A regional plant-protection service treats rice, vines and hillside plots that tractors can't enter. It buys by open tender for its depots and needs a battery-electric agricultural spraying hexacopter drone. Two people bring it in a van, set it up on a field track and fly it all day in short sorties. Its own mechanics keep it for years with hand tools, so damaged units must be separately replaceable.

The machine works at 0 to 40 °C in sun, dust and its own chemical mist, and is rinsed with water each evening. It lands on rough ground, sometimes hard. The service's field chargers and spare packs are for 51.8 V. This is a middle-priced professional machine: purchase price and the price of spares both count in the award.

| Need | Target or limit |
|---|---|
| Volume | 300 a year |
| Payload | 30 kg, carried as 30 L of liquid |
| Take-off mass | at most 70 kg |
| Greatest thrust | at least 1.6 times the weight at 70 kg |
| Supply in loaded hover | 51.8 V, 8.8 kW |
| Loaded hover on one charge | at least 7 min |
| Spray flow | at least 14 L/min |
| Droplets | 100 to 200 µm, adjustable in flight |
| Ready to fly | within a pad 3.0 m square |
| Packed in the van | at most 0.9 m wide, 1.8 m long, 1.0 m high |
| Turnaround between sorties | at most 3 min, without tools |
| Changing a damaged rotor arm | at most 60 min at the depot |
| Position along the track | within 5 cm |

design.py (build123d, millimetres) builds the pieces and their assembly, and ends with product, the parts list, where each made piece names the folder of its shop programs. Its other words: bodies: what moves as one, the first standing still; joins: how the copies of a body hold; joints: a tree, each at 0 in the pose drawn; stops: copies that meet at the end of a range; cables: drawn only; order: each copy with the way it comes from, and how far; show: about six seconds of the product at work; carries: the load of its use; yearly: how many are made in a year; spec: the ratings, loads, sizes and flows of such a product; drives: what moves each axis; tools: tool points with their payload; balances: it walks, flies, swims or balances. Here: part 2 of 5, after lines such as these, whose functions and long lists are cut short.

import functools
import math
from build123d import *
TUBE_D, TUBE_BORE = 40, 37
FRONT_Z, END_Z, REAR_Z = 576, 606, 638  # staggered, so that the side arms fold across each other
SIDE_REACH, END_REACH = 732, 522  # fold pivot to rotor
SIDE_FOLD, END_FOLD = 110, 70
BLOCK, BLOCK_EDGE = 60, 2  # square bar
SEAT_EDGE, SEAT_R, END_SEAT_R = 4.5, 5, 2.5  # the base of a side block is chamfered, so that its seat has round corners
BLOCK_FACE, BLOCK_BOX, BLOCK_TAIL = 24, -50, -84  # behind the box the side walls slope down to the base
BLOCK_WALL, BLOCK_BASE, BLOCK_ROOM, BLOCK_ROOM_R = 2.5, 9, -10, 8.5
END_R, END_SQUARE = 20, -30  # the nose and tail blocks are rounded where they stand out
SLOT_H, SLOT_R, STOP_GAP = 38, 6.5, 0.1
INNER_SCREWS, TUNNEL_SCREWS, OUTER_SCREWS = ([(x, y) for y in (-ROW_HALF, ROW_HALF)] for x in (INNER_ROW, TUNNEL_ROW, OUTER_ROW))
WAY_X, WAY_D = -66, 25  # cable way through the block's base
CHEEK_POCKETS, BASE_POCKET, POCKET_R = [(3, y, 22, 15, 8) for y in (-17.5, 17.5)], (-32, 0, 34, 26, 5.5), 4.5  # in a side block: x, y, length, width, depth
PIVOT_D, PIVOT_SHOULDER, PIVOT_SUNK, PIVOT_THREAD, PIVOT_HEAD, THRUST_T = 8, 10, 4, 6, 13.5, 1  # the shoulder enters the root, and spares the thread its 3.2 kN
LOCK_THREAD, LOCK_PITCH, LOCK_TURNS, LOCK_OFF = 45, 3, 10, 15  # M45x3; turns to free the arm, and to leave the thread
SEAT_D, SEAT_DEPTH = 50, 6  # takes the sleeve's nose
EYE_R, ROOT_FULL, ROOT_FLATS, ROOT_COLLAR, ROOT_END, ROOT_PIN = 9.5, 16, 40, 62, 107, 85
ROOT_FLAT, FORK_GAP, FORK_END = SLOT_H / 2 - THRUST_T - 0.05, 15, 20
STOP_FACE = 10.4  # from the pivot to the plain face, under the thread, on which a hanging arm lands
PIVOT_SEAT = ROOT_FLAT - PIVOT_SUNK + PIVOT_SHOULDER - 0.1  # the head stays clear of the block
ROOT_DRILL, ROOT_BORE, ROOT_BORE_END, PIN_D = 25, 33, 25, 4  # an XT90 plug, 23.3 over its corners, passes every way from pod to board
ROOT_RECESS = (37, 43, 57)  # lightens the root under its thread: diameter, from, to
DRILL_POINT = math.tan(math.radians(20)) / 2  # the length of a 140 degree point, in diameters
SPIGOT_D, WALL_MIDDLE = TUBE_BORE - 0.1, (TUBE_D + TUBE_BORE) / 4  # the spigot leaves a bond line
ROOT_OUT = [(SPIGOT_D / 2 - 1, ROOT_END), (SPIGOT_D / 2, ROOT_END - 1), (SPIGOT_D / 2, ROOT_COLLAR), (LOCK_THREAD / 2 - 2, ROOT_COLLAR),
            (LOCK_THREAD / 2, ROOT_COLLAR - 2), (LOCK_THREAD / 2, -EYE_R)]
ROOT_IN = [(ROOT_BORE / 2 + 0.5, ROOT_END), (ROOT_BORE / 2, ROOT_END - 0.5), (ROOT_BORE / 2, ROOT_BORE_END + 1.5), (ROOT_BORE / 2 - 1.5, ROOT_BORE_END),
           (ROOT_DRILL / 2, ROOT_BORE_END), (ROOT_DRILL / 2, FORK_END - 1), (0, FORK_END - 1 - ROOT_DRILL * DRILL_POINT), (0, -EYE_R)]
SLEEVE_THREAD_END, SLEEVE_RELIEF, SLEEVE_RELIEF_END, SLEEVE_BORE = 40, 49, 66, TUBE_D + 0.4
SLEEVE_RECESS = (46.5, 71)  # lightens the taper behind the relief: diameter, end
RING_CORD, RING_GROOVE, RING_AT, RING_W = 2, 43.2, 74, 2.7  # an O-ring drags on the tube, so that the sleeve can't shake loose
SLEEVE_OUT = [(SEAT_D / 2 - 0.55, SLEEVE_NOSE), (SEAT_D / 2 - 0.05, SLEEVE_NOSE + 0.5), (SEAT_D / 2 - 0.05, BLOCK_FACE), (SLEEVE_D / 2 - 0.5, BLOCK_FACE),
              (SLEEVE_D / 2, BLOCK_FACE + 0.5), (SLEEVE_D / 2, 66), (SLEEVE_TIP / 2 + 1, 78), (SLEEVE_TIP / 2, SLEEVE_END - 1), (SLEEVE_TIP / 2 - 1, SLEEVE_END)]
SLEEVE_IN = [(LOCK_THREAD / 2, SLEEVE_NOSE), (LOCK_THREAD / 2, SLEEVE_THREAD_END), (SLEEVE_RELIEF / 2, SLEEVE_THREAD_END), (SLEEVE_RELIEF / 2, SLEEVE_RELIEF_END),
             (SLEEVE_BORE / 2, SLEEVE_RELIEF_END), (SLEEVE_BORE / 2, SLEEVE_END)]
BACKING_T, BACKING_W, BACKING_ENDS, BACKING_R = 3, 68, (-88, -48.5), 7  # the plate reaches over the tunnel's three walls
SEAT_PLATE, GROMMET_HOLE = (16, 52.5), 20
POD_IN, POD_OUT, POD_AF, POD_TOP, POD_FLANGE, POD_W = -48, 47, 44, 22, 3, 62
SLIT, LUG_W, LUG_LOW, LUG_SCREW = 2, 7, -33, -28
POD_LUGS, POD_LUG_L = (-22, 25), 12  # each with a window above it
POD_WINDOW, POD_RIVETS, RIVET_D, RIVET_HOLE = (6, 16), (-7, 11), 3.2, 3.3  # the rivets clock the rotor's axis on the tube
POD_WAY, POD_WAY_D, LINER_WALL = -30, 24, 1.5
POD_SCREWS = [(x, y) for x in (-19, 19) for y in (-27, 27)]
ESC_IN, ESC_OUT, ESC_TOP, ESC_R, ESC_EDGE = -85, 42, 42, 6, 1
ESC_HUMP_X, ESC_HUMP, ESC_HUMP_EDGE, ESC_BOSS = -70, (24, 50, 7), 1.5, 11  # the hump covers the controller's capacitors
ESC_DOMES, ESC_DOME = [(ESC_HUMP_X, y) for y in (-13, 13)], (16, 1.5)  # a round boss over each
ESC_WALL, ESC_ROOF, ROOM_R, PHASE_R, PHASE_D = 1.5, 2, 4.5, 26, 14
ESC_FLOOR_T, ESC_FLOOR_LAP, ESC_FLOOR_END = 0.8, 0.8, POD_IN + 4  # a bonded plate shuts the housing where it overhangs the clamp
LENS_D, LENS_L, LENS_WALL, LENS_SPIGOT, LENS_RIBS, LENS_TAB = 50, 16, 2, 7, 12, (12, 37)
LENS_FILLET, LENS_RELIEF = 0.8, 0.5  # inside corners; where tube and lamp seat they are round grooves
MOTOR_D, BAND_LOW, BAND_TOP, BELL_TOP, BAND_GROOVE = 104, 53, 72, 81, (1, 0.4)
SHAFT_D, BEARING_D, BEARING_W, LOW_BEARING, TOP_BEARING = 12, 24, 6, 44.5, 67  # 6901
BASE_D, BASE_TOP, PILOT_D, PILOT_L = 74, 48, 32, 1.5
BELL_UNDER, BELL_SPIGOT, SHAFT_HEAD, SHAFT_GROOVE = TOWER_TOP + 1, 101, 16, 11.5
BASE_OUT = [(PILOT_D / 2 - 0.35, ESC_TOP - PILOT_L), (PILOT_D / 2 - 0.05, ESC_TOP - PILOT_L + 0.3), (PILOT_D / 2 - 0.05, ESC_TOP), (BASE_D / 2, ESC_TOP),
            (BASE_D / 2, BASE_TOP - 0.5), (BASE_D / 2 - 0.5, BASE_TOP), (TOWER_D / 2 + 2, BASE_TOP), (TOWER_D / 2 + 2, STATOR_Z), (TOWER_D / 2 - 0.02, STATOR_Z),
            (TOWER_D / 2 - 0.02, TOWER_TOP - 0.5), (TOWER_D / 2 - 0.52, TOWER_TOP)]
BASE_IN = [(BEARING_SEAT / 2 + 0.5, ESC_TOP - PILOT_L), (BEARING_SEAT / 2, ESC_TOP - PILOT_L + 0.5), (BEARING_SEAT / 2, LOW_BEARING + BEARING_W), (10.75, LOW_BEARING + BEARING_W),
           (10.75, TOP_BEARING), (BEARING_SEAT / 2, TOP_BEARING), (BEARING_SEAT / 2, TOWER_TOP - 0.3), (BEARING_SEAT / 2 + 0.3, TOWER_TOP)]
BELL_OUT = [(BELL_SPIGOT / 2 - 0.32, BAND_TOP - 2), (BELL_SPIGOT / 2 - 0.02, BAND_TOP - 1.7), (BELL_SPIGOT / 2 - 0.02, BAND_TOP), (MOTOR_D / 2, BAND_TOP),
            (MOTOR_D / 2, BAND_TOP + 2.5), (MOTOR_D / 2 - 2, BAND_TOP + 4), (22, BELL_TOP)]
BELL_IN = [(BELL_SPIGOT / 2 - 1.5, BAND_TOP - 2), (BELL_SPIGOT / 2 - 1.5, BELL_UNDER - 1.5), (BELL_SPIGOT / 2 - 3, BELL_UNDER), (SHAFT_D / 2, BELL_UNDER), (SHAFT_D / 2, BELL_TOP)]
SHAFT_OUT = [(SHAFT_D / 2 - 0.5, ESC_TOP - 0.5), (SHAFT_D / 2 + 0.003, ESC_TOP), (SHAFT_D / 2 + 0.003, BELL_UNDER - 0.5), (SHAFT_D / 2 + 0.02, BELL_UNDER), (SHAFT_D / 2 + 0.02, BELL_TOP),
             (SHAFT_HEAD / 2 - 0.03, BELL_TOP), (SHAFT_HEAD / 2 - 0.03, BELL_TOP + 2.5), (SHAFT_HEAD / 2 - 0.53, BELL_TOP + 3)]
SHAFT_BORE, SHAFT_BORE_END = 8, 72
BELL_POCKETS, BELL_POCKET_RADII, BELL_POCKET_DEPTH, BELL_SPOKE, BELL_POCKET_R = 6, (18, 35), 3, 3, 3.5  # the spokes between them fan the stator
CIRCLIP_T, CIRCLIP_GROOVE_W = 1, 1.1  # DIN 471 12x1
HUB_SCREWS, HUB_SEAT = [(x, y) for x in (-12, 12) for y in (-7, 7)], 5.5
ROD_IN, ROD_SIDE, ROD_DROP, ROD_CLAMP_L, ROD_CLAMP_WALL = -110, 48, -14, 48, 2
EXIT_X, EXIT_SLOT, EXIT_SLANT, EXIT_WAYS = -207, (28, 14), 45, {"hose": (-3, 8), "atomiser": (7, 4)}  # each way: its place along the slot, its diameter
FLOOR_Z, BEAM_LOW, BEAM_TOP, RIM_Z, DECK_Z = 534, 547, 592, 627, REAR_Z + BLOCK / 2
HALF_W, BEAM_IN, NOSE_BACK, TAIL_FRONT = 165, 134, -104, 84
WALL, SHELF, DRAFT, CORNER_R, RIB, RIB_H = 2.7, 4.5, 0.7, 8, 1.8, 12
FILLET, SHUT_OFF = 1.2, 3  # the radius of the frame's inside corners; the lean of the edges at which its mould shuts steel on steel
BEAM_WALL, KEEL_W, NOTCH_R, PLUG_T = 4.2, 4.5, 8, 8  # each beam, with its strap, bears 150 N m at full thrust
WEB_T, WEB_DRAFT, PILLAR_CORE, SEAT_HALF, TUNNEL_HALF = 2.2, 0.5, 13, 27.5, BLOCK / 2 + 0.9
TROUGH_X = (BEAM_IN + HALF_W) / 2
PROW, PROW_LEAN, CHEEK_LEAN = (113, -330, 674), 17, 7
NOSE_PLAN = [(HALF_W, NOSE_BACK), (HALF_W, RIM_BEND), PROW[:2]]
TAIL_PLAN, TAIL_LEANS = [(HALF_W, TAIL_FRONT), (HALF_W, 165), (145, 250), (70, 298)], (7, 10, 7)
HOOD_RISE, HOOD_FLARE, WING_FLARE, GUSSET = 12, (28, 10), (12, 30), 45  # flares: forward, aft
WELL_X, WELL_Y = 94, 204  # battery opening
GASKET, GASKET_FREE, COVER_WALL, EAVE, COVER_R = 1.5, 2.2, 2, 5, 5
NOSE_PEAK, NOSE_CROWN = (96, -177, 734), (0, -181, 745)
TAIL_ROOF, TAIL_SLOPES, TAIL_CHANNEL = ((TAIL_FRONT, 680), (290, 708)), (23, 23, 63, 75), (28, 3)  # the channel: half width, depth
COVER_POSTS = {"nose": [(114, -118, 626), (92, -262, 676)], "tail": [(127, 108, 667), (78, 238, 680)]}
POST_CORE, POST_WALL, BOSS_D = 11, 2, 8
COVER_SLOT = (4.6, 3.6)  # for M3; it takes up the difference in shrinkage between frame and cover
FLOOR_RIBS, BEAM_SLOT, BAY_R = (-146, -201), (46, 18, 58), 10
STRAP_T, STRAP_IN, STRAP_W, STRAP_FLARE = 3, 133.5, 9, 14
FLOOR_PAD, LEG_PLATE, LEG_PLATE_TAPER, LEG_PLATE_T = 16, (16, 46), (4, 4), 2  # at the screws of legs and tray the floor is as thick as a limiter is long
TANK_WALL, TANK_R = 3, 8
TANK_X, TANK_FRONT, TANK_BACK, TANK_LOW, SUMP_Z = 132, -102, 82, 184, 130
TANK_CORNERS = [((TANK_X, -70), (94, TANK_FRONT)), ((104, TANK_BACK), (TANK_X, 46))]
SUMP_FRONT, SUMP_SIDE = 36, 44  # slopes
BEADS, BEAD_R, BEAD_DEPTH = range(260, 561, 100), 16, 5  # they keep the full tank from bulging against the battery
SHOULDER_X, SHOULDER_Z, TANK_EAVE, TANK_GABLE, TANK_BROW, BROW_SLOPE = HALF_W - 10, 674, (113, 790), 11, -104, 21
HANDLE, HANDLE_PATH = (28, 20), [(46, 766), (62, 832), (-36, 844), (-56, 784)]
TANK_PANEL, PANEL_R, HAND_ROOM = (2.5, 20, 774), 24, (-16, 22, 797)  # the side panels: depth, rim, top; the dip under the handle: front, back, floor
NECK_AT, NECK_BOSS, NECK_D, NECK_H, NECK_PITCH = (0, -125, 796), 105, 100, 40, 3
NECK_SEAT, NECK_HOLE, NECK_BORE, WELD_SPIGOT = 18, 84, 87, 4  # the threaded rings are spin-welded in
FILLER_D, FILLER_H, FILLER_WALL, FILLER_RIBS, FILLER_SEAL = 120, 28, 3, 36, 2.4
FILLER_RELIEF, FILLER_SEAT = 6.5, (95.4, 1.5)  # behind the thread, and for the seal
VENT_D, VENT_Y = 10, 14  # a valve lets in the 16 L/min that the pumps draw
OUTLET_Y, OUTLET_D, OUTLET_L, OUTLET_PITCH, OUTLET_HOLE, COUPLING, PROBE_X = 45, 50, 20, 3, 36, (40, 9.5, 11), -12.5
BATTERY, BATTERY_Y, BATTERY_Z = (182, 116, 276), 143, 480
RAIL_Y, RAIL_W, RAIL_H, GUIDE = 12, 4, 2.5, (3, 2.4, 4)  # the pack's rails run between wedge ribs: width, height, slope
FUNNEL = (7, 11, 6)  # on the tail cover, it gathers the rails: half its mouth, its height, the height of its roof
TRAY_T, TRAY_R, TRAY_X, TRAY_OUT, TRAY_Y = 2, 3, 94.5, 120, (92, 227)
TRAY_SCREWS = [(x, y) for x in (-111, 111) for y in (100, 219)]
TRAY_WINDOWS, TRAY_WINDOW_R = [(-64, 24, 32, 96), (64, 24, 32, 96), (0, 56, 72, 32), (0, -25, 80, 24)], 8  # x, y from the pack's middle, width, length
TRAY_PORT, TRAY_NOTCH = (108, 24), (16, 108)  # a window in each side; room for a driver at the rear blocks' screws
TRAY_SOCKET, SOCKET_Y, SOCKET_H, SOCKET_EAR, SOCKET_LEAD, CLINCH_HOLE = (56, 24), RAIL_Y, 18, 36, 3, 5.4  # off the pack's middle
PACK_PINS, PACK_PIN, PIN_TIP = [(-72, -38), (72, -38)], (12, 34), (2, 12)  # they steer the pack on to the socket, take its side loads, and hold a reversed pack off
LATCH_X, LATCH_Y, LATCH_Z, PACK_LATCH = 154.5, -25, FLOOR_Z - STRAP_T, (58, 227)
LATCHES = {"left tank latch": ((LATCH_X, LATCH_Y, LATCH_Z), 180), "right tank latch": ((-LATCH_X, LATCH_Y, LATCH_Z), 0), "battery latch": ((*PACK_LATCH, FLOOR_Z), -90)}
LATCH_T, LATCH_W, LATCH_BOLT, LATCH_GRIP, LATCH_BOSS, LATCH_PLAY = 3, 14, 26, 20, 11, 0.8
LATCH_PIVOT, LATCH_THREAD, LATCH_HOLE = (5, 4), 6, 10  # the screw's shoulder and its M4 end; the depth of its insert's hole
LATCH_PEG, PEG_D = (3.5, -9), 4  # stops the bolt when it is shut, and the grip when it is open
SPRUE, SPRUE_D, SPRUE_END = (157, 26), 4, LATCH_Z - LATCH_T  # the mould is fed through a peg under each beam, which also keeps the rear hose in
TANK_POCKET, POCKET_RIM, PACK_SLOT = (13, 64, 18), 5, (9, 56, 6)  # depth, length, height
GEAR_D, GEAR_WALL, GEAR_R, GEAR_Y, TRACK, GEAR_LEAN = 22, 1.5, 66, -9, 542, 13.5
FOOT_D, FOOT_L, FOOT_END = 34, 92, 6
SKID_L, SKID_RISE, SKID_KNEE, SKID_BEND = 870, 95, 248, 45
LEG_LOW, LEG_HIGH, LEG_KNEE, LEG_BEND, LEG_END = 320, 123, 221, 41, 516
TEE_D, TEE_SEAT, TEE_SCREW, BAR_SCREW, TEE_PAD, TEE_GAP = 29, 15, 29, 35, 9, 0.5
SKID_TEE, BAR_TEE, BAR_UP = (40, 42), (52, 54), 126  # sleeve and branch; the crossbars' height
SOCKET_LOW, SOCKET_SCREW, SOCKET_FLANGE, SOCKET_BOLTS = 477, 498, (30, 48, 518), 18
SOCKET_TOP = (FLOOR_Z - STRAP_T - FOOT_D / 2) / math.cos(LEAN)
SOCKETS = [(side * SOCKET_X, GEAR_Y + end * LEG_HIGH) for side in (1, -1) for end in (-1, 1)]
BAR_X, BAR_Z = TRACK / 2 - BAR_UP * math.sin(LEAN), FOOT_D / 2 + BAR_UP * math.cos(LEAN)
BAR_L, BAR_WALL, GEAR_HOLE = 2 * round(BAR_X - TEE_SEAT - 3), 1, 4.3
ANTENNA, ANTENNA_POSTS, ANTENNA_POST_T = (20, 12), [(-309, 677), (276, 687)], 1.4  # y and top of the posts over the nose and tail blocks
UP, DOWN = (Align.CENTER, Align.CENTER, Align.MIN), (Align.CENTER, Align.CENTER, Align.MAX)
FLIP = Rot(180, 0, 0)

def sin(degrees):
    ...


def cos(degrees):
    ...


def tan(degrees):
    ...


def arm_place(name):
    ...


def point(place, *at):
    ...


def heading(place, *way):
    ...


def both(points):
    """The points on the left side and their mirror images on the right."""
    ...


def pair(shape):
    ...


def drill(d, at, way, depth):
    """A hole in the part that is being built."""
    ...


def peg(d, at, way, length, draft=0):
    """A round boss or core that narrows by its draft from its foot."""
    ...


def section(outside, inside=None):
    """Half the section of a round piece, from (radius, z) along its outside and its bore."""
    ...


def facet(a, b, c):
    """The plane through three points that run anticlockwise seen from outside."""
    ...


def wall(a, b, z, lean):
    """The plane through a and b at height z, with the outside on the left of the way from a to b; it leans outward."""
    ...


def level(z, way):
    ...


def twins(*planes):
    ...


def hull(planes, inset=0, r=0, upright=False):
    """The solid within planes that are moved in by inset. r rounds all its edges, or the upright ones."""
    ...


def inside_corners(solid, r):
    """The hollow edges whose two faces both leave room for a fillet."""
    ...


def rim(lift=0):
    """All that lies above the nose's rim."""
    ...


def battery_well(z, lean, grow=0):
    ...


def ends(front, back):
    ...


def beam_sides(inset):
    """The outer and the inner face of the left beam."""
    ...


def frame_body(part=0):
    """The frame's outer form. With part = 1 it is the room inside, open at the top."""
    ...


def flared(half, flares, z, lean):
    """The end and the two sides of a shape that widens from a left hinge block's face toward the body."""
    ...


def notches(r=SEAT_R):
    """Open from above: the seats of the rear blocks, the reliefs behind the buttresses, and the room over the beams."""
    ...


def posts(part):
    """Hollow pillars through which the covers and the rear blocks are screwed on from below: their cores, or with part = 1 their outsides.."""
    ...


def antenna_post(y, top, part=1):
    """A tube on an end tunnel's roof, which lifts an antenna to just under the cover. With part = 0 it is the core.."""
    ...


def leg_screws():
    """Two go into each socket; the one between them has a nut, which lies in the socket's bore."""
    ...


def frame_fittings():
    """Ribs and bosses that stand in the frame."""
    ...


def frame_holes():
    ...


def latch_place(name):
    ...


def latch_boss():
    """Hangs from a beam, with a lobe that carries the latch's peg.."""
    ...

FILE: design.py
@functools.cache
def make_frame():
    with BuildPart() as frame:
        add(frame_body())
        add(frame_body(1).cut(*frame_fittings()), mode=Mode.SUBTRACT)
        add(posts(1) + [antenna_post(*at) for at in ANTENNA_POSTS])
        add([latch_boss().moved(latch_place(name)) for name in LATCHES if "tank" in name])
        add(posts(0), mode=Mode.SUBTRACT)
        seats = both([tuple(point(shelf_place("rear left"), *at, SHELF)) for at in INNER_SCREWS])  # flat to their walls, for the washers
        corners = [edge for edge in inside_corners(frame.solid(), FILLET) if any(abs(end.Z - REAR_Z + BLOCK / 2) > 0.01 for end in edge.vertices())]  # the rear blocks' seats stay flat
        fillet([edge for edge in corners if all((edge @ 0.5 - at).length > PILLAR_CORE for at in seats)], FILLET)
        add([peg(FLOOR_PAD, (*at, FLOOR_Z + WALL - 1), (0, 0, 1), SHELF - WALL + 1, 5) for at in TRAY_SCREWS])
        add([peg(PEG_D, point(latch_place(name), *LATCH_PEG, 0), (0, 0, -1), LATCH_T) for name in LATCHES])
        add(pair(peg(SPRUE_D, (*SPRUE, SPRUE_END), (0, 0, 1), BEAM_LOW - SPRUE_END, -1)))
        add(notches() + [antenna_post(*at, 0) for at in ANTENNA_POSTS], mode=Mode.SUBTRACT)
        add(frame_holes(), mode=Mode.SUBTRACT)
        for places in COVER_POSTS.values():  # each slot points to the middle of its cover
            middle = sum(y for _, y, _ in places) / len(places)
            for x, y, z in both(places):
                with BuildSketch(Plane((x, y, z))):
                    SlotOverall(*COVER_SLOT, rotation=math.degrees(math.atan2(y - middle, x)))
        extrude(amount=-POST_WALL, mode=Mode.SUBTRACT)
        with BuildSketch(Plane.XY.offset(BEAM_LOW)):  # the battery leads enter the left beam
            with Locations((TROUGH_X, BEAM_SLOT[2])):
                SlotOverall(*BEAM_SLOT[:2], rotation=90)
        extrude(amount=WALL, mode=Mode.SUBTRACT)
    return frame.part


def shelf_place(name):
    """On the face of the frame that a hinge block bears on, with z into the frame."""
    return arm_place(name) * (FLIP if name.startswith("rear") else Location()) * Pos(0, 0, BLOCK / 2)


def skirt(plan, z, lean):
    """The upright walls round half a plan that runs clockwise."""
    return [*twins(*(wall(a, b, z, lean) for a, b in zip(plan, plan[1:]))), wall((0, plan[0][1]), plan[0], z, lean), wall(plan[-1], (0, plan[-1][1]), z, lean)]


def rail_funnel(way):
    """A wedge over each guide of the well."""
    (mouth, high, roof), z, x = FUNNEL, DECK_Z + GASKET, WELL_X - GUIDE[1]
    middle, gap = BATTERY_Y + RAIL_Y, (RAIL_W + 1) / 2
    planes = [(Vector(x, middle + way * gap, z), Vector(0, -way * high, mouth - gap).normalized()), (Vector(x, middle + way * (mouth + 1.2), z), Vector(0, way * cos(1), sin(1))),
              (Vector(x, 0, z), Vector(-cos(1), 0, sin(1))), (Vector(x, 0, z + high - 2), Vector(-roof, 0, GUIDE[1]).normalized()), wall((WELL_X + 1, 1), (WELL_X + 1, 0), z, 0), level(z, -1)]
    return hull(planes)


def cover_body(which, part=0):
    """A cover's outer form, running on below its rim. With part = 1 it is the room inside."""
    inset = part * COVER_WALL
    if which == "nose":
        back, knee = ((*p, RIM_Z + GASKET + EAVE) for p in NOSE_PLAN[:2])
        prow = (*PROW[:2], PROW[2] + GASKET + EAVE)
        planes = [*twins(facet(back, NOSE_PEAK, knee), facet(knee, NOSE_PEAK, prow), facet(prow, NOSE_PEAK, NOSE_CROWN)), facet(back, (0, *back[1:]), NOSE_PEAK),
                  *skirt(NOSE_PLAN, RIM_Z, -1.5), level(RIM_Z - 30, -1)]
        body = hull(planes, inset, COVER_R - inset)
    else:
        eave, plan = DECK_Z + GASKET + EAVE, TAIL_PLAN + [(0, TAIL_PLAN[-1][1])]
        slopes = [wall(b, a, eave, slope - 90) for a, b, slope in zip(plan, plan[1:], TAIL_SLOPES)]
        (at, up), (half, deep) = facet((0, *TAIL_ROOF[0]), (1, *TAIL_ROOF[0]), (0, *TAIL_ROOF[1])), TAIL_CHANNEL
        planes = [*twins(*slopes[:-1]), slopes[-1], (at, up), *skirt(TAIL_PLAN[::-1], DECK_Z, -1.5), level(DECK_Z - 30, -1)]
        channel = hull([(at - up * deep, -up), *twins((at + Vector(half, 0, 0), (Vector(1, 0, 0) - up).normalized()))], -inset)
        body = hull(planes, inset, COVER_R - inset).cut(battery_well(DECK_Z, 1.5, inset), channel)
    if part == 1:
        return body.cut(*(peg(BOSS_D, at, (0, 0, 1), 60, -0.5).cut(peg(4, at, (0, 0, 1), 60)) for at in both(COVER_POSTS[which])))  # bosses for M3 inserts
    wing = hull([*flared(BLOCK / 2, WING_FLARE, BLOCK / 2, -5), level(BLOCK / 2, -1), level(BLOCK / 2 + GASKET + WALL, 1)]).moved(arm_place("rear left"))
    return body.fuse(*pair(wing), *pair(rail_funnel(1)), *pair(rail_funnel(-1))) if which == "tail" and not part else body


def above_rim(which, lift):
    return rim(lift) if which == "nose" else Solid.make_box(600, 400, 200, Plane((-300, 0, DECK_Z + lift)))


def cover(which):
    feet = [peg(POST_CORE, at, (0, 0, 1), EAVE) for at in both(COVER_POSTS[which])]  # every boss runs down to its post, also below the rim, and is the gasket's stop
    with BuildPart() as shell:
        add(cover_body(which))
        add(cover_body(which, 1), mode=Mode.SUBTRACT)
        add(above_rim(which, GASKET).fuse(*feet), mode=Mode.INTERSECT)
    return shell.part


def make_nose_cover():
    return cover("nose")


def make_tail_cover():
    with BuildPart() as shell:
        add(cover("tail"))
        bosses = [Axis(at, (0, 0, 1)) for at in both(COVER_POSTS["tail"])]
        walls = [edge for edge in inside_corners(shell.solid(), COVER_WALL / 2) if all(((edge @ 0.5) - boss.position).cross(boss.direction).length > BOSS_D for boss in bosses)]
        fillet(walls, COVER_WALL / 2)
        fillet(inside_corners(shell.solid(), COVER_WALL / 4), COVER_WALL / 4)  # less at the bosses, which would sink the roof
    return shell.part


def gasket(which):
    """Sponge strip along a cover's rim, which squeezes it by a third."""
    planes = [*skirt(NOSE_PLAN if which == "nose" else TAIL_PLAN[::-1], 0, 0), level(600, -1), level(700, 1)]
    outer, inner = hull(planes, 0, CORNER_R, True), hull(planes, 3, CORNER_R - 3, True)
    if which == "tail":
        outer, inner = outer.cut(battery_well(DECK_Z, 0)), inner.cut(battery_well(DECK_Z, 0, 3))
    with BuildPart() as strip:
        add(outer.cut(inner))
        add(above_rim(which, 0), mode=Mode.INTERSECT)
        add(above_rim(which, GASKET_FREE), mode=Mode.SUBTRACT)
    return strip.part


def beam_plug(side):
    """Closed-cell sponge that shuts a beam off from the nose, with a hole for each lead. It is slit to take them."""
    y = NOSE_BACK - PLUG_T / 2
    with BuildPart() as sponge:
        add(pair(hull([*beam_sides(BEAM_WALL - 0.5), level(BEAM_LOW + WALL, -1), level(RIM_Z, 1), *ends(NOSE_BACK - PLUG_T, NOSE_BACK)]))[side < 0])
        for d, at, way in crossings(y):
            if abs(at.X - side * TROUGH_X) < (HALF_W - BEAM_IN) / 2 and at.Z > BEAM_LOW:
                drill(d, at - way * PLUG_T, way, 2 * PLUG_T)
    return sponge.part


# Tank and battery

NECK = Pos(NECK_AT) * Rot(BROW_SLOPE, 0, 0)
OUTLET = Pos(0, OUTLET_Y, SUMP_Z) * FLIP
TANK_SHOULDER = facet((SHOULDER_X, 0, SHOULDER_Z), (SHOULDER_X, 1, SHOULDER_Z), (TANK_EAVE[0], 0, TANK_EAVE[1]))
TANK_OVERHANG = facet((0, NOSE_BACK, RIM_Z + GASKET + EAVE), (1, NOSE_BACK, RIM_Z + GASKET + EAVE), NOSE_PEAK)


@functools.cache
def plain_tank():
    back = wall((0, TANK_BACK), (1, TANK_BACK), 0, 0)
    side = lambda x: wall((x, 1), (x, 0), 0, 0)
    front = wall((1, TANK_FRONT), (0, TANK_FRONT), 0, 0)
    stem = hull([*twins(side(TANK_X), *(wall(a, b, 0, 0) for a, b in TANK_CORNERS), wall((TANK_X, 1), (TANK_X, 0), TANK_LOW, 90 - SUMP_SIDE)), front, back,
                 wall((1, TANK_FRONT), (0, TANK_FRONT), TANK_LOW, 90 - SUMP_FRONT), level(SUMP_Z, -1), level(SHOULDER_Z - 20, 1)], r=TANK_R)
    shoulders = hull([*twins(side(HALF_W - 1)), front, back, level(BEAM_TOP, -1), level(SHOULDER_Z, 1)], r=TANK_R)
    x, z = TANK_EAVE
    ridge = (0, TANK_BROW, z + x * tan(TANK_GABLE))
    crown = hull([*twins(TANK_SHOULDER, wall((x, 1), (x, 0), z, TANK_GABLE - 90),
                         facet(ridge, (0, TANK_BROW - cos(BROW_SLOPE), ridge[2] - sin(BROW_SLOPE)), (x, TANK_BROW, z)), side(HALF_W - 8)),
                  (TANK_OVERHANG[0] - TANK_OVERHANG[1] * 3, TANK_OVERHANG[1]), back, wall((0, TANK_BACK), (1, TANK_BACK), z - 14, -55), level(BEAM_TOP + 20, -1)], r=TANK_R)
    with BuildPart() as handle:
        with BuildLine(Plane.YZ) as path:
            FilletPolyline(*HANDLE_PATH, radius=16)
        with BuildSketch(Plane(path.line @ 0, x_dir=(1, 0, 0), z_dir=path.line % 0)):
            RectangleRounded(*HANDLE, 7)
        sweep(path=path.line)
    with BuildPart() as neck:
        with Locations((0, 0, NECK_SEAT)):
            Cylinder(NECK_BOSS / 2, 50, align=DOWN)
        fillet(neck.edges().group_by(Axis.Z)[-1], 2 * TANK_WALL)
    body = stem.fuse(shoulders).clean()
    body = body.fillet(TANK_WALL, [edge for edge in new_edges(stem, shoulders, combined=body) if edge.center().Z < BEAM_TOP + TANK_R - 0.1])
    body = body.fuse(crown).fuse(neck.part.solid().moved(NECK)).clean()
    whole = body.fuse(handle.part.solid()).clean()
    return whole.fillet(TANK_WALL, new_edges(body, handle.part.solid(), combined=whole))


def recesses(grow):
    """The beads in the tank's back, its side panels, the dip under its handle, and the latches' pockets."""
    beads = [peg(2 * (BEAD_R + grow), (-HALF_W, TANK_BACK + BEAD_R - BEAD_DEPTH, z), (1, 0, 0), 2 * HALF_W) for z in BEADS]
    (deep, rim_, top), (at, out), (brow, under) = TANK_PANEL, TANK_SHOULDER, TANK_OVERHANG
    edges = [(Vector(0, 0, top), Vector(-0.5, 0, 1)), (Vector(0, 0, SHOULDER_Z + 8), Vector(-0.3, 0, -1)), (Vector(SHOULDER_X, TANK_BACK - rim_, SHOULDER_Z), Vector(0, 1, 0) - out / 2),
             (brow - under * rim_ + Vector(SHOULDER_X, 0, 0), under - Vector(0.1, 0, 0))]
    sides = [(Vector(TANK_EAVE[0] if p.Z == top else SHOULDER_X, p.Y, p.Z), n.normalized()) for p, n in edges]
    panel = hull([(at - out * deep, -out), (at + out * 12, out), *sides], 2)
    nose = [edge for edge in panel.edges() if abs(edge.tangent_at(0.5).dot(out)) > 0.7]
    panel = panel.fillet(PANEL_R, [min(nose, key=lambda edge: edge.center().Y)]).offset_3d([], 2 + grow, kind=Kind.ARC).solid()
    front, back, floor = HAND_ROOM
    dip = hull([*twins((Vector(0, 0, floor), Vector(-sin(2), 0, -cos(2)))), wall((1, front), (0, front), floor, 45), wall((0, back), (1, back), floor, 45), level(floor + 14 - grow, 1)], -grow)
    deep, length, high = TANK_POCKET
    corners = [(0, -length / 2), (0, length / 2), (high, length / 2), (high, -length / 2)]
    pocket = hull([*(wall(a, b, 0, 3) for a, b in zip(corners, corners[1:] + corners[:1])), level(-deep, -1), level(20, 1)], -grow, 2 + grow)
    pocket = pocket.moved(Plane((TANK_X, LATCH_Y, LATCH_Z - LATCH_T - LATCH_PLAY - 0.3), x_dir=(0, 0, 1), z_dir=(1, 0, 0)).location)
    return [*beads, *pair(panel), dip, *pair(pocket)]


def recessed(solid, grow):
    """With the recesses cut, and the pockets' rims rounded."""
    body = solid.cut(*recesses(grow)).solid()
    flanks = [face for face in body.faces().filter_by(Axis.X) if abs(abs(face.center().X) - TANK_X + grow) < 0.01]
    return body.fillet(POCKET_RIM - grow, [edge for face in flanks for wire in face.inner_wires() for edge in wire.edges()])


def tank_body():
    """The tank's outside."""
    return recessed(plain_tank(), 0)


def tank_room():
    """31.5 litres: the rated 30, and 5 % of air."""
    return recessed(plain_tank().offset_3d([], -TANK_WALL, kind=Kind.ARC).solid(), TANK_WALL)


@functools.cache
def make_tank():
    with BuildPart() as tank:
        add(tank_body())
        add(tank_room(), mode=Mode.SUBTRACT)
        drill(NECK_HOLE, point(NECK, 0, 0, NECK_SEAT + 1), heading(NECK, 0, 0, -1), 8)
        drill(OUTLET_HOLE, point(OUTLET, 0, 0, 1), heading(OUTLET, 0, 0, -1), 8)
    return tank.part


def make_filler_cap():
    """z = 0 is the underside of its top. Two walls: the inner has the thread, the outer the grip."""
    low, grip, r = FILLER_WALL - FILLER_H, FILLER_D / 2 - 1.5, NECK_D / 2
    with BuildPart() as cap:
        revolve(section([(grip, low), (grip - 0.6, 0), (grip - 2.5, FILLER_WALL)],
                        [(grip - 2, low), (grip - 2.4, 0), (r + 2.9, 0), (r + 2.65, low + 1), (r, low + 1), (r, -FILLER_RELIEF), (r + 0.2, -FILLER_RELIEF), (r + 0.2, -FILLER_SEAT[1]),
                         (FILLER_SEAT[0] / 2, -FILLER_SEAT[1]), (FILLER_SEAT[0] / 2, 0), (0, 0), (0, FILLER_WALL)]), Axis.Z)
        drill(VENT_D, (0, VENT_Y, 0), (0, 0, 1), FILLER_WALL)
        rib = peg(4, (grip - 0.5, 0, low), (0, 0, 1), -low - 0.5, 1.5).cut(peg(2 * grip - 2, (0, 0, low), (0, 0, 1), FILLER_H, 1))
        with PolarLocations(0, FILLER_RIBS):
            add(rib)
    return cap.part

def make_battery():
    """The pack with its side rails, a slot for the latch, and recesses below for the socket and the two pins."""
    with BuildPart() as pack:
        Box(*BATTERY, align=UP)
        fillet(pack.edges().filter_by(Axis.Z), 3)
        with BuildSketch(Plane.YZ):
            with Locations((RAIL_Y, 0)):
                Polygon((0.5, 20), (RAIL_W / 2, 32), (RAIL_W / 2, BATTERY[2] - 28), (-RAIL_W / 2, BATTERY[2] - 28), (-RAIL_W / 2, 32), (-0.5, 20), align=None)
        extrude(amount=BATTERY[0] / 2 + RAIL_H, both=True)
        with Locations((0, SOCKET_Y, 0)):
            Box(TRAY_SOCKET[0] + 1.2, TRAY_SOCKET[1] + 1.2, SOCKET_H + 0.5, align=UP, mode=Mode.SUBTRACT)
            Box(TRAY_SOCKET[0] + 30, 12, 6, align=UP, mode=Mode.SUBTRACT)
        with Locations(*PACK_PINS):
            Cylinder(PACK_PIN[0] / 2 + 0.2, PACK_PIN[1] + 1, align=UP, mode=Mode.SUBTRACT)
            Cone(PACK_PIN[0] / 2 + 3.2, PACK_PIN[0] / 2 + 0.2, 7, align=UP, mode=Mode.SUBTRACT)
        with Locations((PACK_LATCH[0], BATTERY[1] / 2, FLOOR_Z - LATCH_T - LATCH_PLAY - BATTERY_Z)):
            Box(PACK_SLOT[1], 2 * PACK_SLOT[0], PACK_SLOT[2], align=UP, mode=Mode.SUBTRACT)
        with Locations((0, -38, BATTERY[2])):
            Box(40, 7, 1, align=DOWN, mode=Mode.SUBTRACT)  # charge gauge and switch
        with Locations((0, RAIL_Y, BATTERY[2])):
            add(make_battery_handle(), mode=Mode.SUBTRACT)
    return pack.part


def make_battery_handle():
    with BuildPart() as strap:
        with BuildSketch(Plane.XZ):
            with BuildLine():
                Line((-76, 0), (-56, 0))
                Spline((-56, 0), (0, 24), (56, 0), tangents=((1, 0.1), (1, -0.1)))
                Polyline((56, 0), (76, 0), (76, 6), (58, 6))
                Spline((58, 6), (0, 30), (-58, 6), tangents=((-1, 0.1), (-1, -0.1)))
                Polyline((-58, 6), (-76, 6), (-76, 0))
            make_face()
        extrude(amount=11, both=True)
        with GridLocations(132, 0, 2, 1):
            Cone(6, 3, 6, align=DOWN)  # studs in the pack's lid
    return strap.part


def make_battery_socket():
    """Blade socket with two data contacts, and a flange under the tray."""
    with BuildPart() as socket:
        with Locations((0, 0, -TRAY_T)):
            Box(*TRAY_SOCKET, TRAY_T + SOCKET_H, align=UP)
            chamfer(socket.edges().group_by(Axis.Z)[-1], SOCKET_LEAD)
            Box(TRAY_SOCKET[0] + 28, TRAY_SOCKET[1] + 6, 4, align=DOWN)
            Box(TRAY_SOCKET[0] - 6, TRAY_SOCKET[1] + 4, 18, align=DOWN)
        with GridLocations(2 * SOCKET_EAR, 0, 2, 1):
            Hole(2.25)
    return socket.part


def tray_cutouts():
    """The holes in the tray's floor."""
    with BuildSketch() as cutouts:
        with Locations((0, SOCKET_Y)):
            Rectangle(TRAY_SOCKET[0] + 0.6, TRAY_SOCKET[1] + 0.6)
            with GridLocations(2 * SOCKET_EAR, 0, 2, 1):
                Circle(CLINCH_HOLE / 2)
        with Locations(*PACK_PINS):
            Circle(2.05)
        for x, y, width, length in TRAY_WINDOWS:
            with Locations((x, y)):
                RectangleRounded(width, length, TRAY_WINDOW_R)
    return cutouts.sketch


TRAY_TOP, TRAY_MIDDLE = FLOOR_Z - BATTERY_Z, sum(TRAY_Y) / 2 - BATTERY_Y
TRAY_NOTCH_Y = point(arm_place("rear left"), *INNER_SCREWS[1], 0).Y - BATTERY_Y


def make_battery_tray():
    """A stirrup; z = 0 is the face that the battery stands on."""
    half = (TRAY_Y[1] - TRAY_Y[0]) / 2
    line = [(TRAY_OUT, TRAY_TOP - TRAY_T / 2), (TRAY_X + TRAY_T / 2, TRAY_TOP - TRAY_T / 2), (TRAY_X + TRAY_T / 2, -TRAY_T / 2)]
    with BuildPart() as tray:
        with BuildLine(Plane.XZ.offset(half - TRAY_MIDDLE)) as path:
            FilletPolyline(*line, *((-x, z) for x, z in line[::-1]), radius=TRAY_R + TRAY_T / 2)
        with BuildSketch(Plane((TRAY_OUT, TRAY_MIDDLE, TRAY_TOP - TRAY_T / 2), x_dir=(0, 1, 0), z_dir=(-1, 0, 0))):
            Rectangle(2 * half, TRAY_T)
        sweep(path=path.line)
        extrude(tray_cutouts(), amount=-TRAY_T, mode=Mode.SUBTRACT)
        with BuildSketch(Plane.YZ):
            with Locations((TRAY_MIDDLE, (TRAY_TOP - TRAY_T) / 2)):
                RectangleRounded(*TRAY_PORT, TRAY_WINDOW_R)
        extrude(amount=TRAY_OUT, both=True, mode=Mode.SUBTRACT)
        with BuildSketch(Plane.XY.offset(TRAY_TOP)):
            with Locations(*both([(TRAY_OUT, TRAY_NOTCH_Y)])):
                SlotOverall(2 * (TRAY_OUT - TRAY_NOTCH[1]), TRAY_NOTCH[0])
            with Locations(*((x, y - BATTERY_Y) for x, y in TRAY_SCREWS)):
                Circle(3.3)
        extrude(amount=-TRAY_T, mode=Mode.SUBTRACT)
    return tray.part


def make_latch():
    """The bolt lies along x and the grip along y.."""
    with BuildPart() as latch:
        with BuildSketch():
            SlotCenterPoint((LATCH_BOLT / 2, 0), (LATCH_BOLT, 0), LATCH_W)
            SlotCenterPoint((0, LATCH_GRIP / 2), (0, LATCH_GRIP), LATCH_W)
            fillet(vertices().sort_by_distance((LATCH_W / 2, LATCH_W / 2))[0], 3)
            Circle(LATCH_PIVOT[0] / 2 + 0.1, mode=Mode.SUBTRACT)
        extrude(amount=LATCH_T)
    return latch.part


# Landing gear

def bent_tube(corners):
    with BuildPart() as tube:
        with BuildLine(Plane.YZ) as path:
            FilletPolyline(*corners, radius=GEAR_R)
        with BuildSketch(Plane(path.line @ 0, z_dir=path.line % 0)):
            Circle(GEAR_D / 2)
            Circle(GEAR_D / 2 - GEAR_WALL, mode=Mode.SUBTRACT)
        sweep(path=path.line)
    return tube.part


LEG_CORNERS = [(0, TEE_SEAT), (0, LEG_KNEE), (LEG_LOW - LEG_HIGH, LEG_KNEE + (LEG_LOW - LEG_HIGH) / tan(LEG_BEND)), (LEG_LOW - LEG_HIGH, LEG_END)]
SKID_HALF = [(SKID_L / 2, 0), (SKID_KNEE, 0), (SKID_KNEE - SKID_RISE / tan(SKID_BEND), SKID_RISE)]
SKID_CORNERS = [(-y, z) for y, z in SKID_HALF] + SKID_HALF[::-1]
LEG_HOLES = [((0, 0, TEE_SCREW), (1, 0, 0)), ((0, 0, BAR_UP), (0, 1, 0)), ((0, LEG_LOW - LEG_HIGH, SOCKET_SCREW), (0, 1, 0))]


def make_leg():
    with BuildPart() as leg:
        add(bent_tube(LEG_CORNERS))
        for at, way in LEG_HOLES:  # for the bolts
            drill(GEAR_HOLE, Vector(at) - Vector(way) * GEAR_D, way, 2 * GEAR_D)
    return leg.part


def make_skid():
    with BuildPart() as skid:
        add(bent_tube(SKID_CORNERS))
        for y in (-LEG_LOW, LEG_LOW):
            drill(GEAR_HOLE, (-GEAR_D, y, 0), (1, 0, 0), 2 * GEAR_D)
    return skid.part


def make_crossbar():
    with BuildPart() as bar:
        with BuildSketch(Plane.YZ):
            Circle(GEAR_D / 2)
            Circle(GEAR_D / 2 - BAR_WALL, mode=Mode.SUBTRACT)
        extrude(amount=BAR_L / 2, both=True)
        for x in (-1, 1):
            drill(GEAR_HOLE, (x * (BAR_X - BAR_SCREW), -GEAR_D, 0), (0, 1, 0), 2 * GEAR_D)
    return bar.part


def tee_half(sleeve, branch, slant, seat, bolt):
    """One of two shells. The sleeve lies along x, and the branch leaves it along y, turned by slant."""
    way = Vector(sin(slant), cos(slant), 0)
    ends = [(along * length, along * cos(1) + Vector(0, 0, sin(1))) for along, length in ((Vector(1, 0, 0), sleeve / 2), (Vector(-1, 0, 0), sleeve / 2), (way, branch))]
    with BuildPart() as shell:
        Cylinder(TEE_D / 2, sleeve + 2, rotation=(0, 90, 0))
        add(peg(TEE_D - 0.6, (0, 0, 0), way, branch + 1))
        add(hull([*ends, level(TEE_GAP / 2, -1)]), mode=Mode.INTERSECT)
        add([peg(TEE_PAD + 0.6, at + Vector(0, 0, GEAR_D / 2 + 0.5), (0, 0, 1), (TEE_D - GEAR_D) / 2, 4) for at in (Vector(), way * bolt)])
        drill(GEAR_D, (-sleeve, 0, 0), (1, 0, 0), 2 * sleeve)
        drill(GEAR_D, way * seat, way, branch)
        drill(GEAR_D - 2 * GEAR_WALL, (0, 0, 0), way, branch)
        for at in (Vector(), way * bolt):
            drill(GEAR_HOLE, at, (0, 0, 1), TEE_D)
    return shell.part


def make_skid_tee():
    return tee_half(*SKID_TEE, 0, TEE_SEAT, TEE_SCREW)


def make_bar_tee(hand):
    return tee_half(*BAR_TEE, hand * GEAR_LEAN, BAR_X - BAR_L / 2, BAR_SCREW)


SOCKET_FACE = Pos(0, 0, SOCKET_TOP) * Rot(0, GEAR_LEAN, 0)  # the face that bears on the keel strap


def make_leg_socket():
    """z runs up the leg from the skid's axis, and x outward."""
    with BuildPart() as socket:
        with BuildSketch(Plane.XY.offset(SOCKET_FLANGE[2])):
            RectangleRounded(*SOCKET_FLANGE[:2], 6)
        extrude(amount=20)
        split(bisect_by=Plane(SOCKET_FACE), keep=Keep.BOTTOM)
        with Locations((0, 0, SOCKET_LOW)):
            Cylinder(TEE_D / 2 - 0.5, SOCKET_FLANGE[2] - SOCKET_LOW, align=UP)
        drill(GEAR_D + 0.1, (0, 0, SOCKET_LOW), (0, 0, 1), LEG_END - SOCKET_LOW)
        drill(GEAR_D - 4, (0, 0, SOCKET_LOW), (0, 0, 1), 80)
        drill(GEAR_HOLE, (0, -TEE_D, SOCKET_SCREW), (0, 1, 0), 2 * TEE_D)
        for y in (-SOCKET_BOLTS, SOCKET_BOLTS):
            drill(6, point(SOCKET_FACE, 0, y, 0), heading(SOCKET_FACE, 0, 0, -1), 20)  # M6
    return socket.part


def make_keel_strap():
    """As it lies on the left."""
    (x, front), (_, rear), (width, length) = *SOCKETS[:2], SOCKET_FLANGE[:2]
    outer, narrow = x + width / 2, STRAP_IN + STRAP_W
    with BuildPart() as strap:
        with BuildSketch():
            Polygon((STRAP_IN, front - length / 2), (outer, front - length / 2), (outer, front + length / 2), (narrow, front + length / 2 + STRAP_FLARE),
                    (narrow, rear - length / 2 - STRAP_FLARE), (outer, rear - length / 2), (outer, rear + length / 2), (STRAP_IN, rear + length / 2), align=None)
            fillet(vertices(), 6)
            with Locations(*(at for at in leg_screws() if at[0] > 0)):
                Circle(3.5, mode=Mode.SUBTRACT)
        extrude(amount=STRAP_T)
    return strap.part


def make_leg_plate():
    """Lies on the floor over a leg socket, between two walls."""
    (x, y), (narrow, knee) = (size / 2 for size in LEG_PLATE), LEG_PLATE_TAPER
    with BuildPart() as plate:
        with BuildSketch():
            Polygon((-x, -y), (x, -y), (x, knee), (narrow, y), (-x, y), align=None)
            fillet(vertices(), 5)
            with GridLocations(0, SOCKET_BOLTS, 1, 3):
                Circle(3.3, mode=Mode.SUBTRACT)
        extrude(amount=LEG_PLATE_T)
    return plate.part


def make_foot():
    with BuildPart() as foot:
        Cylinder(FOOT_D / 2, FOOT_L, align=UP)
        fillet(foot.edges().group_by(Axis.Z)[-1], 4)
        drill(GEAR_D - 0.6, (0, 0, 0), (0, 0, 1), FOOT_L - FOOT_END)  # stretches over the skid
    return foot.part


# Arm fold

BASES = {"Left block": Vector(0, 0, 1), "Right block": Vector(0, 0, -1), "End block": Vector(0, -1, 0)}  # the side that bears on the frame


def slot_end(kind):
    """The slot's end stops the folded root: a side arm's by its edge, a hanging arm's face to face."""
    return -STOP_FACE - STOP_GAP if kind == "End block" else -(LOCK_THREAD / 2 + STOP_GAP - BLOCK / 2 * cos(SIDE_FOLD)) / sin(SIDE_FOLD)


def block_holes(kind):
    """A side block fits in front and behind, so it has the holes for both."""
    return INNER_SCREWS + TUNNEL_SCREWS + (OUTER_SCREWS if kind != "End block" else [])


def block_slope():
    """What is cut off behind the box: x, and the distance from the middle toward the base."""
    return [(BLOCK_TAIL, BLOCK / 2 - BLOCK_BASE), (BLOCK_BOX, -BLOCK / 2), (BLOCK_BOX, -BLOCK), (BLOCK_TAIL - 20, -BLOCK), (BLOCK_TAIL - 20, BLOCK / 2 - BLOCK_BASE)]


def block_rooms(kind):
    """The radius of the room's corners, and the x at which it ends."""
    return [(BLOCK_ROOM_R, END_SQUARE - BLOCK_WALL), (END_R - BLOCK_WALL, BLOCK_ROOM)] if kind == "End block" else [(BLOCK_ROOM_R, BLOCK_ROOM)]


def hinge_block(kind):
    base, end = BASES[kind], kind == "End block"
    across = base.cross(Vector(1, 0, 0))
    tail = Plane((BLOCK_TAIL, 0, 0), x_dir=across, z_dir=(1, 0, 0))
    rise = tail.y_dir.dot(base)
    with BuildPart() as block:
        with BuildSketch(tail):
            Rectangle(BLOCK, BLOCK)
        extrude(amount=BLOCK_FACE - BLOCK_TAIL)
        edges = block.edges().filter_by(Axis.X).sort_by(Axis((0, 0, 0), base))
        chamfer(edges[:2], BLOCK_EDGE)
        chamfer(edges[2:], BLOCK_EDGE if end else SEAT_EDGE)
        if end:
            with BuildSketch(Plane.YZ.offset(END_SQUARE)):
                Rectangle(BLOCK + 2, BLOCK + 2)
                RectangleRounded(BLOCK, BLOCK, END_R, mode=Mode.SUBTRACT)
            extrude(amount=BLOCK_FACE - END_SQUARE, mode=Mode.SUBTRACT)
        with BuildSketch(Plane((0, 0, 0), x_dir=(1, 0, 0), z_dir=-across)):
            Polygon(*block_slope()[::-1], align=None)
        extrude(amount=BLOCK, both=True, mode=Mode.SUBTRACT)
        for radius, depth in block_rooms(kind):  # room for the cables
            with BuildSketch(tail):
                with Locations((0, -rise * (BLOCK_BASE - BLOCK_WALL) / 2)):
                    RectangleRounded(BLOCK - 2 * BLOCK_WALL, BLOCK - BLOCK_WALL - BLOCK_BASE, radius)
            extrude(amount=depth - BLOCK_TAIL, mode=Mode.SUBTRACT)
        floor = LOCK_THREAD / 2 + STOP_GAP  # of the slot that the arm swings in
        with BuildSketch(Plane.YZ.offset(slot_end(kind)) if end else Plane.XZ.offset(floor)):
            with Locations((-floor if end else slot_end(kind), 0)):
                RectangleRounded(100, SLOT_H, SLOT_R, align=(Align.MIN, Align.CENTER))
        extrude(amount=BLOCK if end else -BLOCK, mode=Mode.SUBTRACT)
        drill(SEAT_D, (BLOCK_FACE, 0, 0), (-1, 0, 0), SEAT_DEPTH)
        drill(PIVOT_D + 0.02, (0, 0, -BLOCK), (0, 0, 1), 2 * BLOCK)
        for side in (1, -1):
            drill(PIVOT_HEAD, (0, 0, side * PIVOT_SEAT), (0, 0, side), BLOCK)
        for x, y in block_holes(kind):
            drill(6, Vector(x, 0, 0) + across * y + base * BLOCK / 2, -base, BLOCK_BASE + 2)  # M6
        drill(WAY_D, Vector(WAY_X, 0, 0) + base * BLOCK / 2, -base, BLOCK_BASE + 1)
        for face, pockets in [] if end else [(base, CHEEK_POCKETS + [BASE_POCKET]), (-base, CHEEK_POCKETS)]:
            for x, y, length, width, depth in pockets:
                with BuildSketch(Plane(face * BLOCK / 2, x_dir=(1, 0, 0), z_dir=face)):
                    with Locations((x, y)):
                        RectangleRounded(length, width, POCKET_R)
                extrude(amount=-depth, mode=Mode.SUBTRACT)
    return block.part


def make_left_block():
    return hinge_block("Left block")


def make_right_block():
    return hinge_block("Right block")


def make_end_block():
    return hinge_block("End block")


def root_eye():
    """The root seen along its pivot."""
    with BuildSketch() as eye:
        Circle(EYE_R)
        Polygon((-EYE_R * cos(45), -EYE_R * sin(45)), (EYE_R * cos(45), -EYE_R * sin(45)), (LOCK_THREAD / 2 + 0.5, ROOT_FULL - 6), (LOCK_THREAD / 2 + 0.5, ROOT_END + 1),
                (-LOCK_THREAD / 2 - 0.5, ROOT_END + 1), (-LOCK_THREAD / 2 - 0.5, ROOT_FULL - 6), align=None)
        with Locations(Rot(0, 0, END_FOLD - 90) * Pos(STOP_FACE, 0)):
            Rectangle(TUBE_D, 2 * ROOT_COLLAR, align=(Align.MIN, Align.CENTER), mode=Mode.SUBTRACT)
    return eye.sketch


def make_arm_root():
    """z runs out along the arm from the pivot, which lies along y.."""
    with BuildPart() as root:
        revolve(section(ROOT_OUT, ROOT_IN), Axis.Z)
        drill(ROOT_RECESS[0], (0, 0, ROOT_RECESS[1]), (0, 0, 1), ROOT_RECESS[2] - ROOT_RECESS[1])
        extrude(Plane.XZ * root_eye(), amount=LOCK_THREAD, both=True, mode=Mode.INTERSECT)
        with Locations((0, 0, FORK_END)):
            Box(LOCK_THREAD + 2, FORK_GAP, LOCK_THREAD, align=DOWN, mode=Mode.SUBTRACT)  # the cables cross the pivot here
        with Locations(*((0, side * (ROOT_FLAT + 5), ROOT_FLATS) for side in (1, -1))):
            Box(LOCK_THREAD, 10, 2 * ROOT_FLATS, align=DOWN, mode=Mode.SUBTRACT)
        drill(6, (0, -LOCK_THREAD, 0), (0, 1, 0), 2 * LOCK_THREAD)  # M6
        for side in (1, -1):
            drill(PIVOT_D + 0.02, (0, side * ROOT_FLAT, 0), (0, -side, 0), PIVOT_SUNK)
        drill(PIN_D, (0, -LOCK_THREAD, ROOT_PIN), (0, 1, 0), 2 * LOCK_THREAD)
    return root.part


def make_lock_sleeve():
    with BuildPart() as sleeve:
        revolve(section(SLEEVE_OUT, SLEEVE_IN), Axis.Z)
        drill(SLEEVE_RECESS[0], (0, 0, SLEEVE_RELIEF_END), (0, 0, 1), SLEEVE_RECESS[1] - SLEEVE_RELIEF_END)
        drill(RING_GROOVE, (0, 0, RING_AT - RING_W / 2), (0, 0, 1), RING_W)
    return sleeve.part


def make_backing_plate():
    """Lies on a tunnel's roof, round the cables' way.."""
    back, front = BACKING_ENDS
    with BuildPart() as plate:
        with BuildSketch():
            with Locations(((back + front) / 2 - WAY_X, 0)):
                RectangleRounded(front - back, BACKING_W, BACKING_R)
            Circle(WAY_D / 2, mode=Mode.SUBTRACT)
            with Locations(*((x - WAY_X, y) for x, y in INNER_SCREWS + TUNNEL_SCREWS)):
                Circle(3.3, mode=Mode.SUBTRACT)
        extrude(amount=BACKING_T)
    return plate.part


def make_seat_plate():
    """Under a rear block's shelf, from web to web.."""
    return flat_piece(SEAT_PLATE, BACKING_T, 3, [(6.6, [(0, y) for _, y in OUTER_SCREWS])])


def arm_tube(reach, hand=0):
    """z runs out from the fold's pivot, and y is up; hand is the side of a spray rod."""
    with BuildPart() as tube:
        with BuildSketch(Plane.XY.offset(ROOT_COLLAR)):
            Circle(TUBE_D / 2)
            Circle(TUBE_BORE / 2, mode=Mode.SUBTRACT)
        extrude(amount=reach + POD_OUT - ROOT_COLLAR)
        pin = Vector(0, 1, 0) if reach == SIDE_REACH else Vector(1, 0, 0)
        drill(PIN_D, Vector(0, 0, ROOT_PIN) - pin * TUBE_D, pin, 2 * TUBE_D)
        drill(POD_WAY_D, (0, 0, reach + POD_WAY), (0, 1, 0), TUBE_D)
        for z in POD_RIVETS:
            drill(RIVET_HOLE, (-TUBE_D, 0, reach + z), (1, 0, 0), 2 * TUBE_D)
        if reach == SIDE_REACH:
            drill(RIVET_HOLE, (0, 0, reach + ROD_IN), (0, 1, 0), TUBE_D)
            with BuildSketch(Plane.YZ):  # for the grommet
                with Locations((0, reach + EXIT_X)):
                    SlotOverall(*EXIT_SLOT, rotation=90)
            extrude(amount=hand * TUBE_D, mode=Mode.SUBTRACT)
    return tube.part


# Pod

def lugs_and_bore():
    """What both tube clamps have; x is across the arm and y up."""
    with BuildSketch() as lugs:
        with Locations((0, LUG_LOW)):
            RectangleRounded(SLIT + 2 * LUG_W, -LUG_LOW, 1, align=(Align.CENTER, Align.MIN))
    with BuildSketch() as bore:
        Circle(TUBE_D / 2)
    return lugs.sketch, bore.sketch


def pod_section():
    lugs, bore = lugs_and_bore()
    with BuildSketch() as profile:
        RegularPolygon(POD_AF / 2, 12, major_radius=False, rotation=15)
        with Locations((0, POD_TOP)):
            Rectangle(POD_W, POD_FLANGE, align=(Align.CENTER, Align.MAX))
        Polygon((-16, POD_TOP - 1), (-16, 10), (16, 10), (16, POD_TOP - 1), align=None)
        add(lugs)
        add(bore, mode=Mode.SUBTRACT)
    return profile.sketch


def slit_and_screws(places):
    Box(SLIT, 2 * TUBE_D, 200, align=(Align.CENTER, Align.MAX, Align.CENTER), mode=Mode.SUBTRACT)
    for z in places:
        drill(4.5, (0, LUG_SCREW, z), (-1, 0, 0), LUG_W + SLIT)
        drill(4, (0, LUG_SCREW, z), (1, 0, 0), LUG_W + SLIT)  # M4


def make_pod_clamp():
    """z runs out along the arm from the rotor's axis, and y is up."""
    with BuildPart() as clamp:
        extrude(Pos(0, 0, POD_IN) * pod_section(), amount=POD_OUT - POD_IN)
        with BuildSketch(Plane.ZY):
            with Locations(*((z, 0) for z in POD_LUGS)):
                SlotOverall(POD_WINDOW[1], POD_WINDOW[0], rotation=90)
            with Locations(*((z, 0) for z in POD_RIVETS)):
                Circle(RIVET_HOLE / 2)
        extrude(amount=POD_AF, both=True, mode=Mode.SUBTRACT)
        ends = [POD_IN, *(z + way * POD_LUG_L / 2 for z in POD_LUGS for way in (-1, 1)), POD_OUT]
        for low, high in zip(ends[::2], ends[1::2]):
            with Locations((0, -POD_AF / 2 - 0.5, low)):
                Box(POD_AF, 20, high - low, align=(Align.CENTER, Align.MAX, Align.MIN), mode=Mode.SUBTRACT)
        slit_and_screws(POD_LUGS)
        drill(POD_WAY_D, (0, 0, POD_WAY), (0, 1, 0), TUBE_D)
        for z, x in POD_SCREWS:
            drill(4.5, (x, POD_TOP, z), (0, -1, 0), POD_FLANGE)
    return clamp.part


def esc_plan(inset, boss, fillet_r):
    """The housing's outline with its four screw bosses, or, with an inset, that of the room between them."""
    with BuildSketch() as plan:
        with Locations(((ESC_IN + ESC_OUT) / 2, 0)):
            RectangleRounded(ESC_OUT - ESC_IN - 2 * inset, POD_W - 2 * inset, ESC_R - inset)
        with Locations(*POD_SCREWS):
            Circle(boss / 2, mode=Mode.SUBTRACT if inset else Mode.ADD)
        fillet([v for v in plan.vertices() if abs(abs(v.Y) - POD_W / 2 + inset) < 0.01 and abs(v.X) < 30], fillet_r)
    return plan.sketch


def esc_outline():
    return esc_plan(0, ESC_BOSS, 6.5)


def esc_room():
    return esc_plan(ESC_WALL, ESC_BOSS - 3, ROOM_R)


def esc_hump(inset=0):
    with BuildSketch() as hump:
        with Locations((ESC_HUMP_X, 0)):
            RectangleRounded(ESC_HUMP[0] - 2 * inset, ESC_HUMP[1] - 2 * inset, ROOM_R + ESC_WALL - inset)
    return hump.sketch


def esc_floor(play=0):
    """The plate under the housing's inner end, or with its play the rebate that takes it."""
    inset = ESC_WALL - ESC_FLOOR_LAP + 0.1 - play
    with BuildSketch() as floor:
        with Locations((ESC_IN + inset, 0)):
            RectangleRounded(ESC_FLOOR_END + play - ESC_IN - inset, POD_W - 2 * inset, ESC_R - inset, align=(Align.MIN, Align.CENTER))
    return floor.sketch


def make_esc_floor():
    with BuildPart() as floor:
        extrude(esc_floor(), amount=ESC_FLOOR_T)
    return floor.part


def make_esc_housing():
    crest = ESC_TOP + ESC_HUMP[2]
    with BuildPart() as housing:
        extrude(Pos(0, 0, POD_TOP) * esc_outline(), amount=ESC_TOP - POD_TOP)
        chamfer(housing.edges().group_by(Axis.Z)[-1], ESC_EDGE)
        extrude(Pos(0, 0, ESC_TOP) * esc_hump(), amount=ESC_HUMP[2])
        chamfer(housing.edges().group_by(Axis.Z)[-1], ESC_HUMP_EDGE)
        with Locations(*((*at, crest) for at in ESC_DOMES)):
            Cylinder(ESC_DOME[0] / 2, ESC_DOME[1], align=UP)
        extrude(Pos(0, 0, POD_TOP) * esc_room(), amount=ESC_TOP - POD_TOP - ESC_ROOF, mode=Mode.SUBTRACT)
        extrude(Pos(0, 0, POD_TOP) * esc_hump(ESC_WALL), amount=crest - POD_TOP - ESC_ROOF, mode=Mode.SUBTRACT)
        extrude(Pos(0, 0, POD_TOP) * esc_floor(0.1), amount=ESC_FLOOR_T, mode=Mode.SUBTRACT)
        with Locations(*POD_SCREWS):
            Hole(2.25, 2 * ESC_TOP)
        drill(PILOT_D, (0, 0, ESC_TOP), (0, 0, -1), ESC_ROOF)
        drill(PHASE_D, (PHASE_R, 0, ESC_TOP), (0, 0, -1), ESC_ROOF)
    return housing.part


def make_lamp_lens():
    """z = 0 is the end of the arm tube, and y is up."""
    r, dome = SPIGOT_D / 2, LENS_D / 2 - 4.5
    with BuildPart() as lens:
        revolve(section([(r - 0.15, -LENS_SPIGOT), (r, 0), (LENS_D / 2, 0), (LENS_D / 2 - 0.1, LENS_WALL), (dome - 2, LENS_WALL), (dome - 2.6, LENS_L - 4), (dome - 4.5, LENS_L - 2), (10, LENS_L - 2), (9, LENS_L)],
                        [(r - LENS_WALL + 0.15, -LENS_SPIGOT), (r - LENS_WALL, LENS_WALL), (r - LENS_WALL - 1.5, LENS_WALL), (r - LENS_WALL - 1.6, LENS_WALL + 1.5), (r - LENS_WALL - 1.7, LENS_L - 4), (8, LENS_L - 4), (7, LENS_L - LENS_WALL), (0, LENS_L - LENS_WALL), (0, LENS_L)]), Axis.Z)
        with BuildSketch(Plane.XY.offset(LENS_WALL)):
            with PolarLocations(dome + 0.5, LENS_RIBS):
                Rectangle(7.4, 1.8)
        extrude(amount=LENS_L - 8, taper=2)
        with BuildSketch():
            with Locations((0, 8 - LENS_TAB[1])):
                RectangleRounded(LENS_TAB[0], 16, 4)
        extrude(amount=LENS_WALL)
        for radius, z in ((r + LENS_RELIEF, 0), (r - LENS_WALL - LENS_RELIEF, LENS_WALL)):
            with Locations((0, 0, z)):
                Torus(radius, LENS_RELIEF, mode=Mode.SUBTRACT)
        fillet(inside_corners(lens.solid(), LENS_FILLET), LENS_FILLET)
    return lens.part


# Motor and propeller

def make_motor_base():
    with BuildPart() as base:
        revolve(section(BASE_OUT, BASE_IN), Axis.Z)
        with Locations(*POD_SCREWS):
            Hole(2, 2 * BASE_TOP)  # M4
        with PolarLocations(PHASE_R, 4):
            Hole(PHASE_D / 2, 2 * BASE_TOP)  # one takes the phase leads, the others save weight
    return base.part


def bell_pockets():
    with BuildSketch() as pockets:
        Circle(BELL_POCKET_RADII[1])
        Circle(BELL_POCKET_RADII[0], mode=Mode.SUBTRACT)
        with PolarLocations(0, BELL_POCKETS):
            Rectangle(MOTOR_D, BELL_SPOKE, align=(Align.MIN, Align.CENTER), mode=Mode.SUBTRACT)
        fillet(pockets.vertices(), BELL_POCKET_R)
    return pockets.sketch


def make_motor_bell():
    with BuildPart() as bell:
        revolve(section(BELL_OUT, BELL_IN), Axis.Z)
        extrude(Pos(0, 0, BELL_UNDER) * bell_pockets(), amount=BELL_POCKET_DEPTH, mode=Mode.SUBTRACT)
        with Locations(*HUB_SCREWS):
            Hole(2, 2 * BELL_TOP)  # M4
    return bell.part

def make_motor_shaft():
    with BuildPart() as shaft:
        revolve(section(SHAFT_OUT, [(SHAFT_BORE / 2, SHAFT_OUT[0][1]), (SHAFT_BORE / 2, SHAFT_BORE_END - SHAFT_BORE * DRILL_POINT), (0, SHAFT_BORE_END), (0, SHAFT_OUT[-1][1])]), Axis.Z)
        with BuildSketch(Plane.XY.offset(LOW_BEARING)):
            Circle(SHAFT_D)
            Circle(SHAFT_GROOVE / 2, mode=Mode.SUBTRACT)
        extrude(amount=-CIRCLIP_GROOVE_W, mode=Mode.SUBTRACT)
    return shaft.part
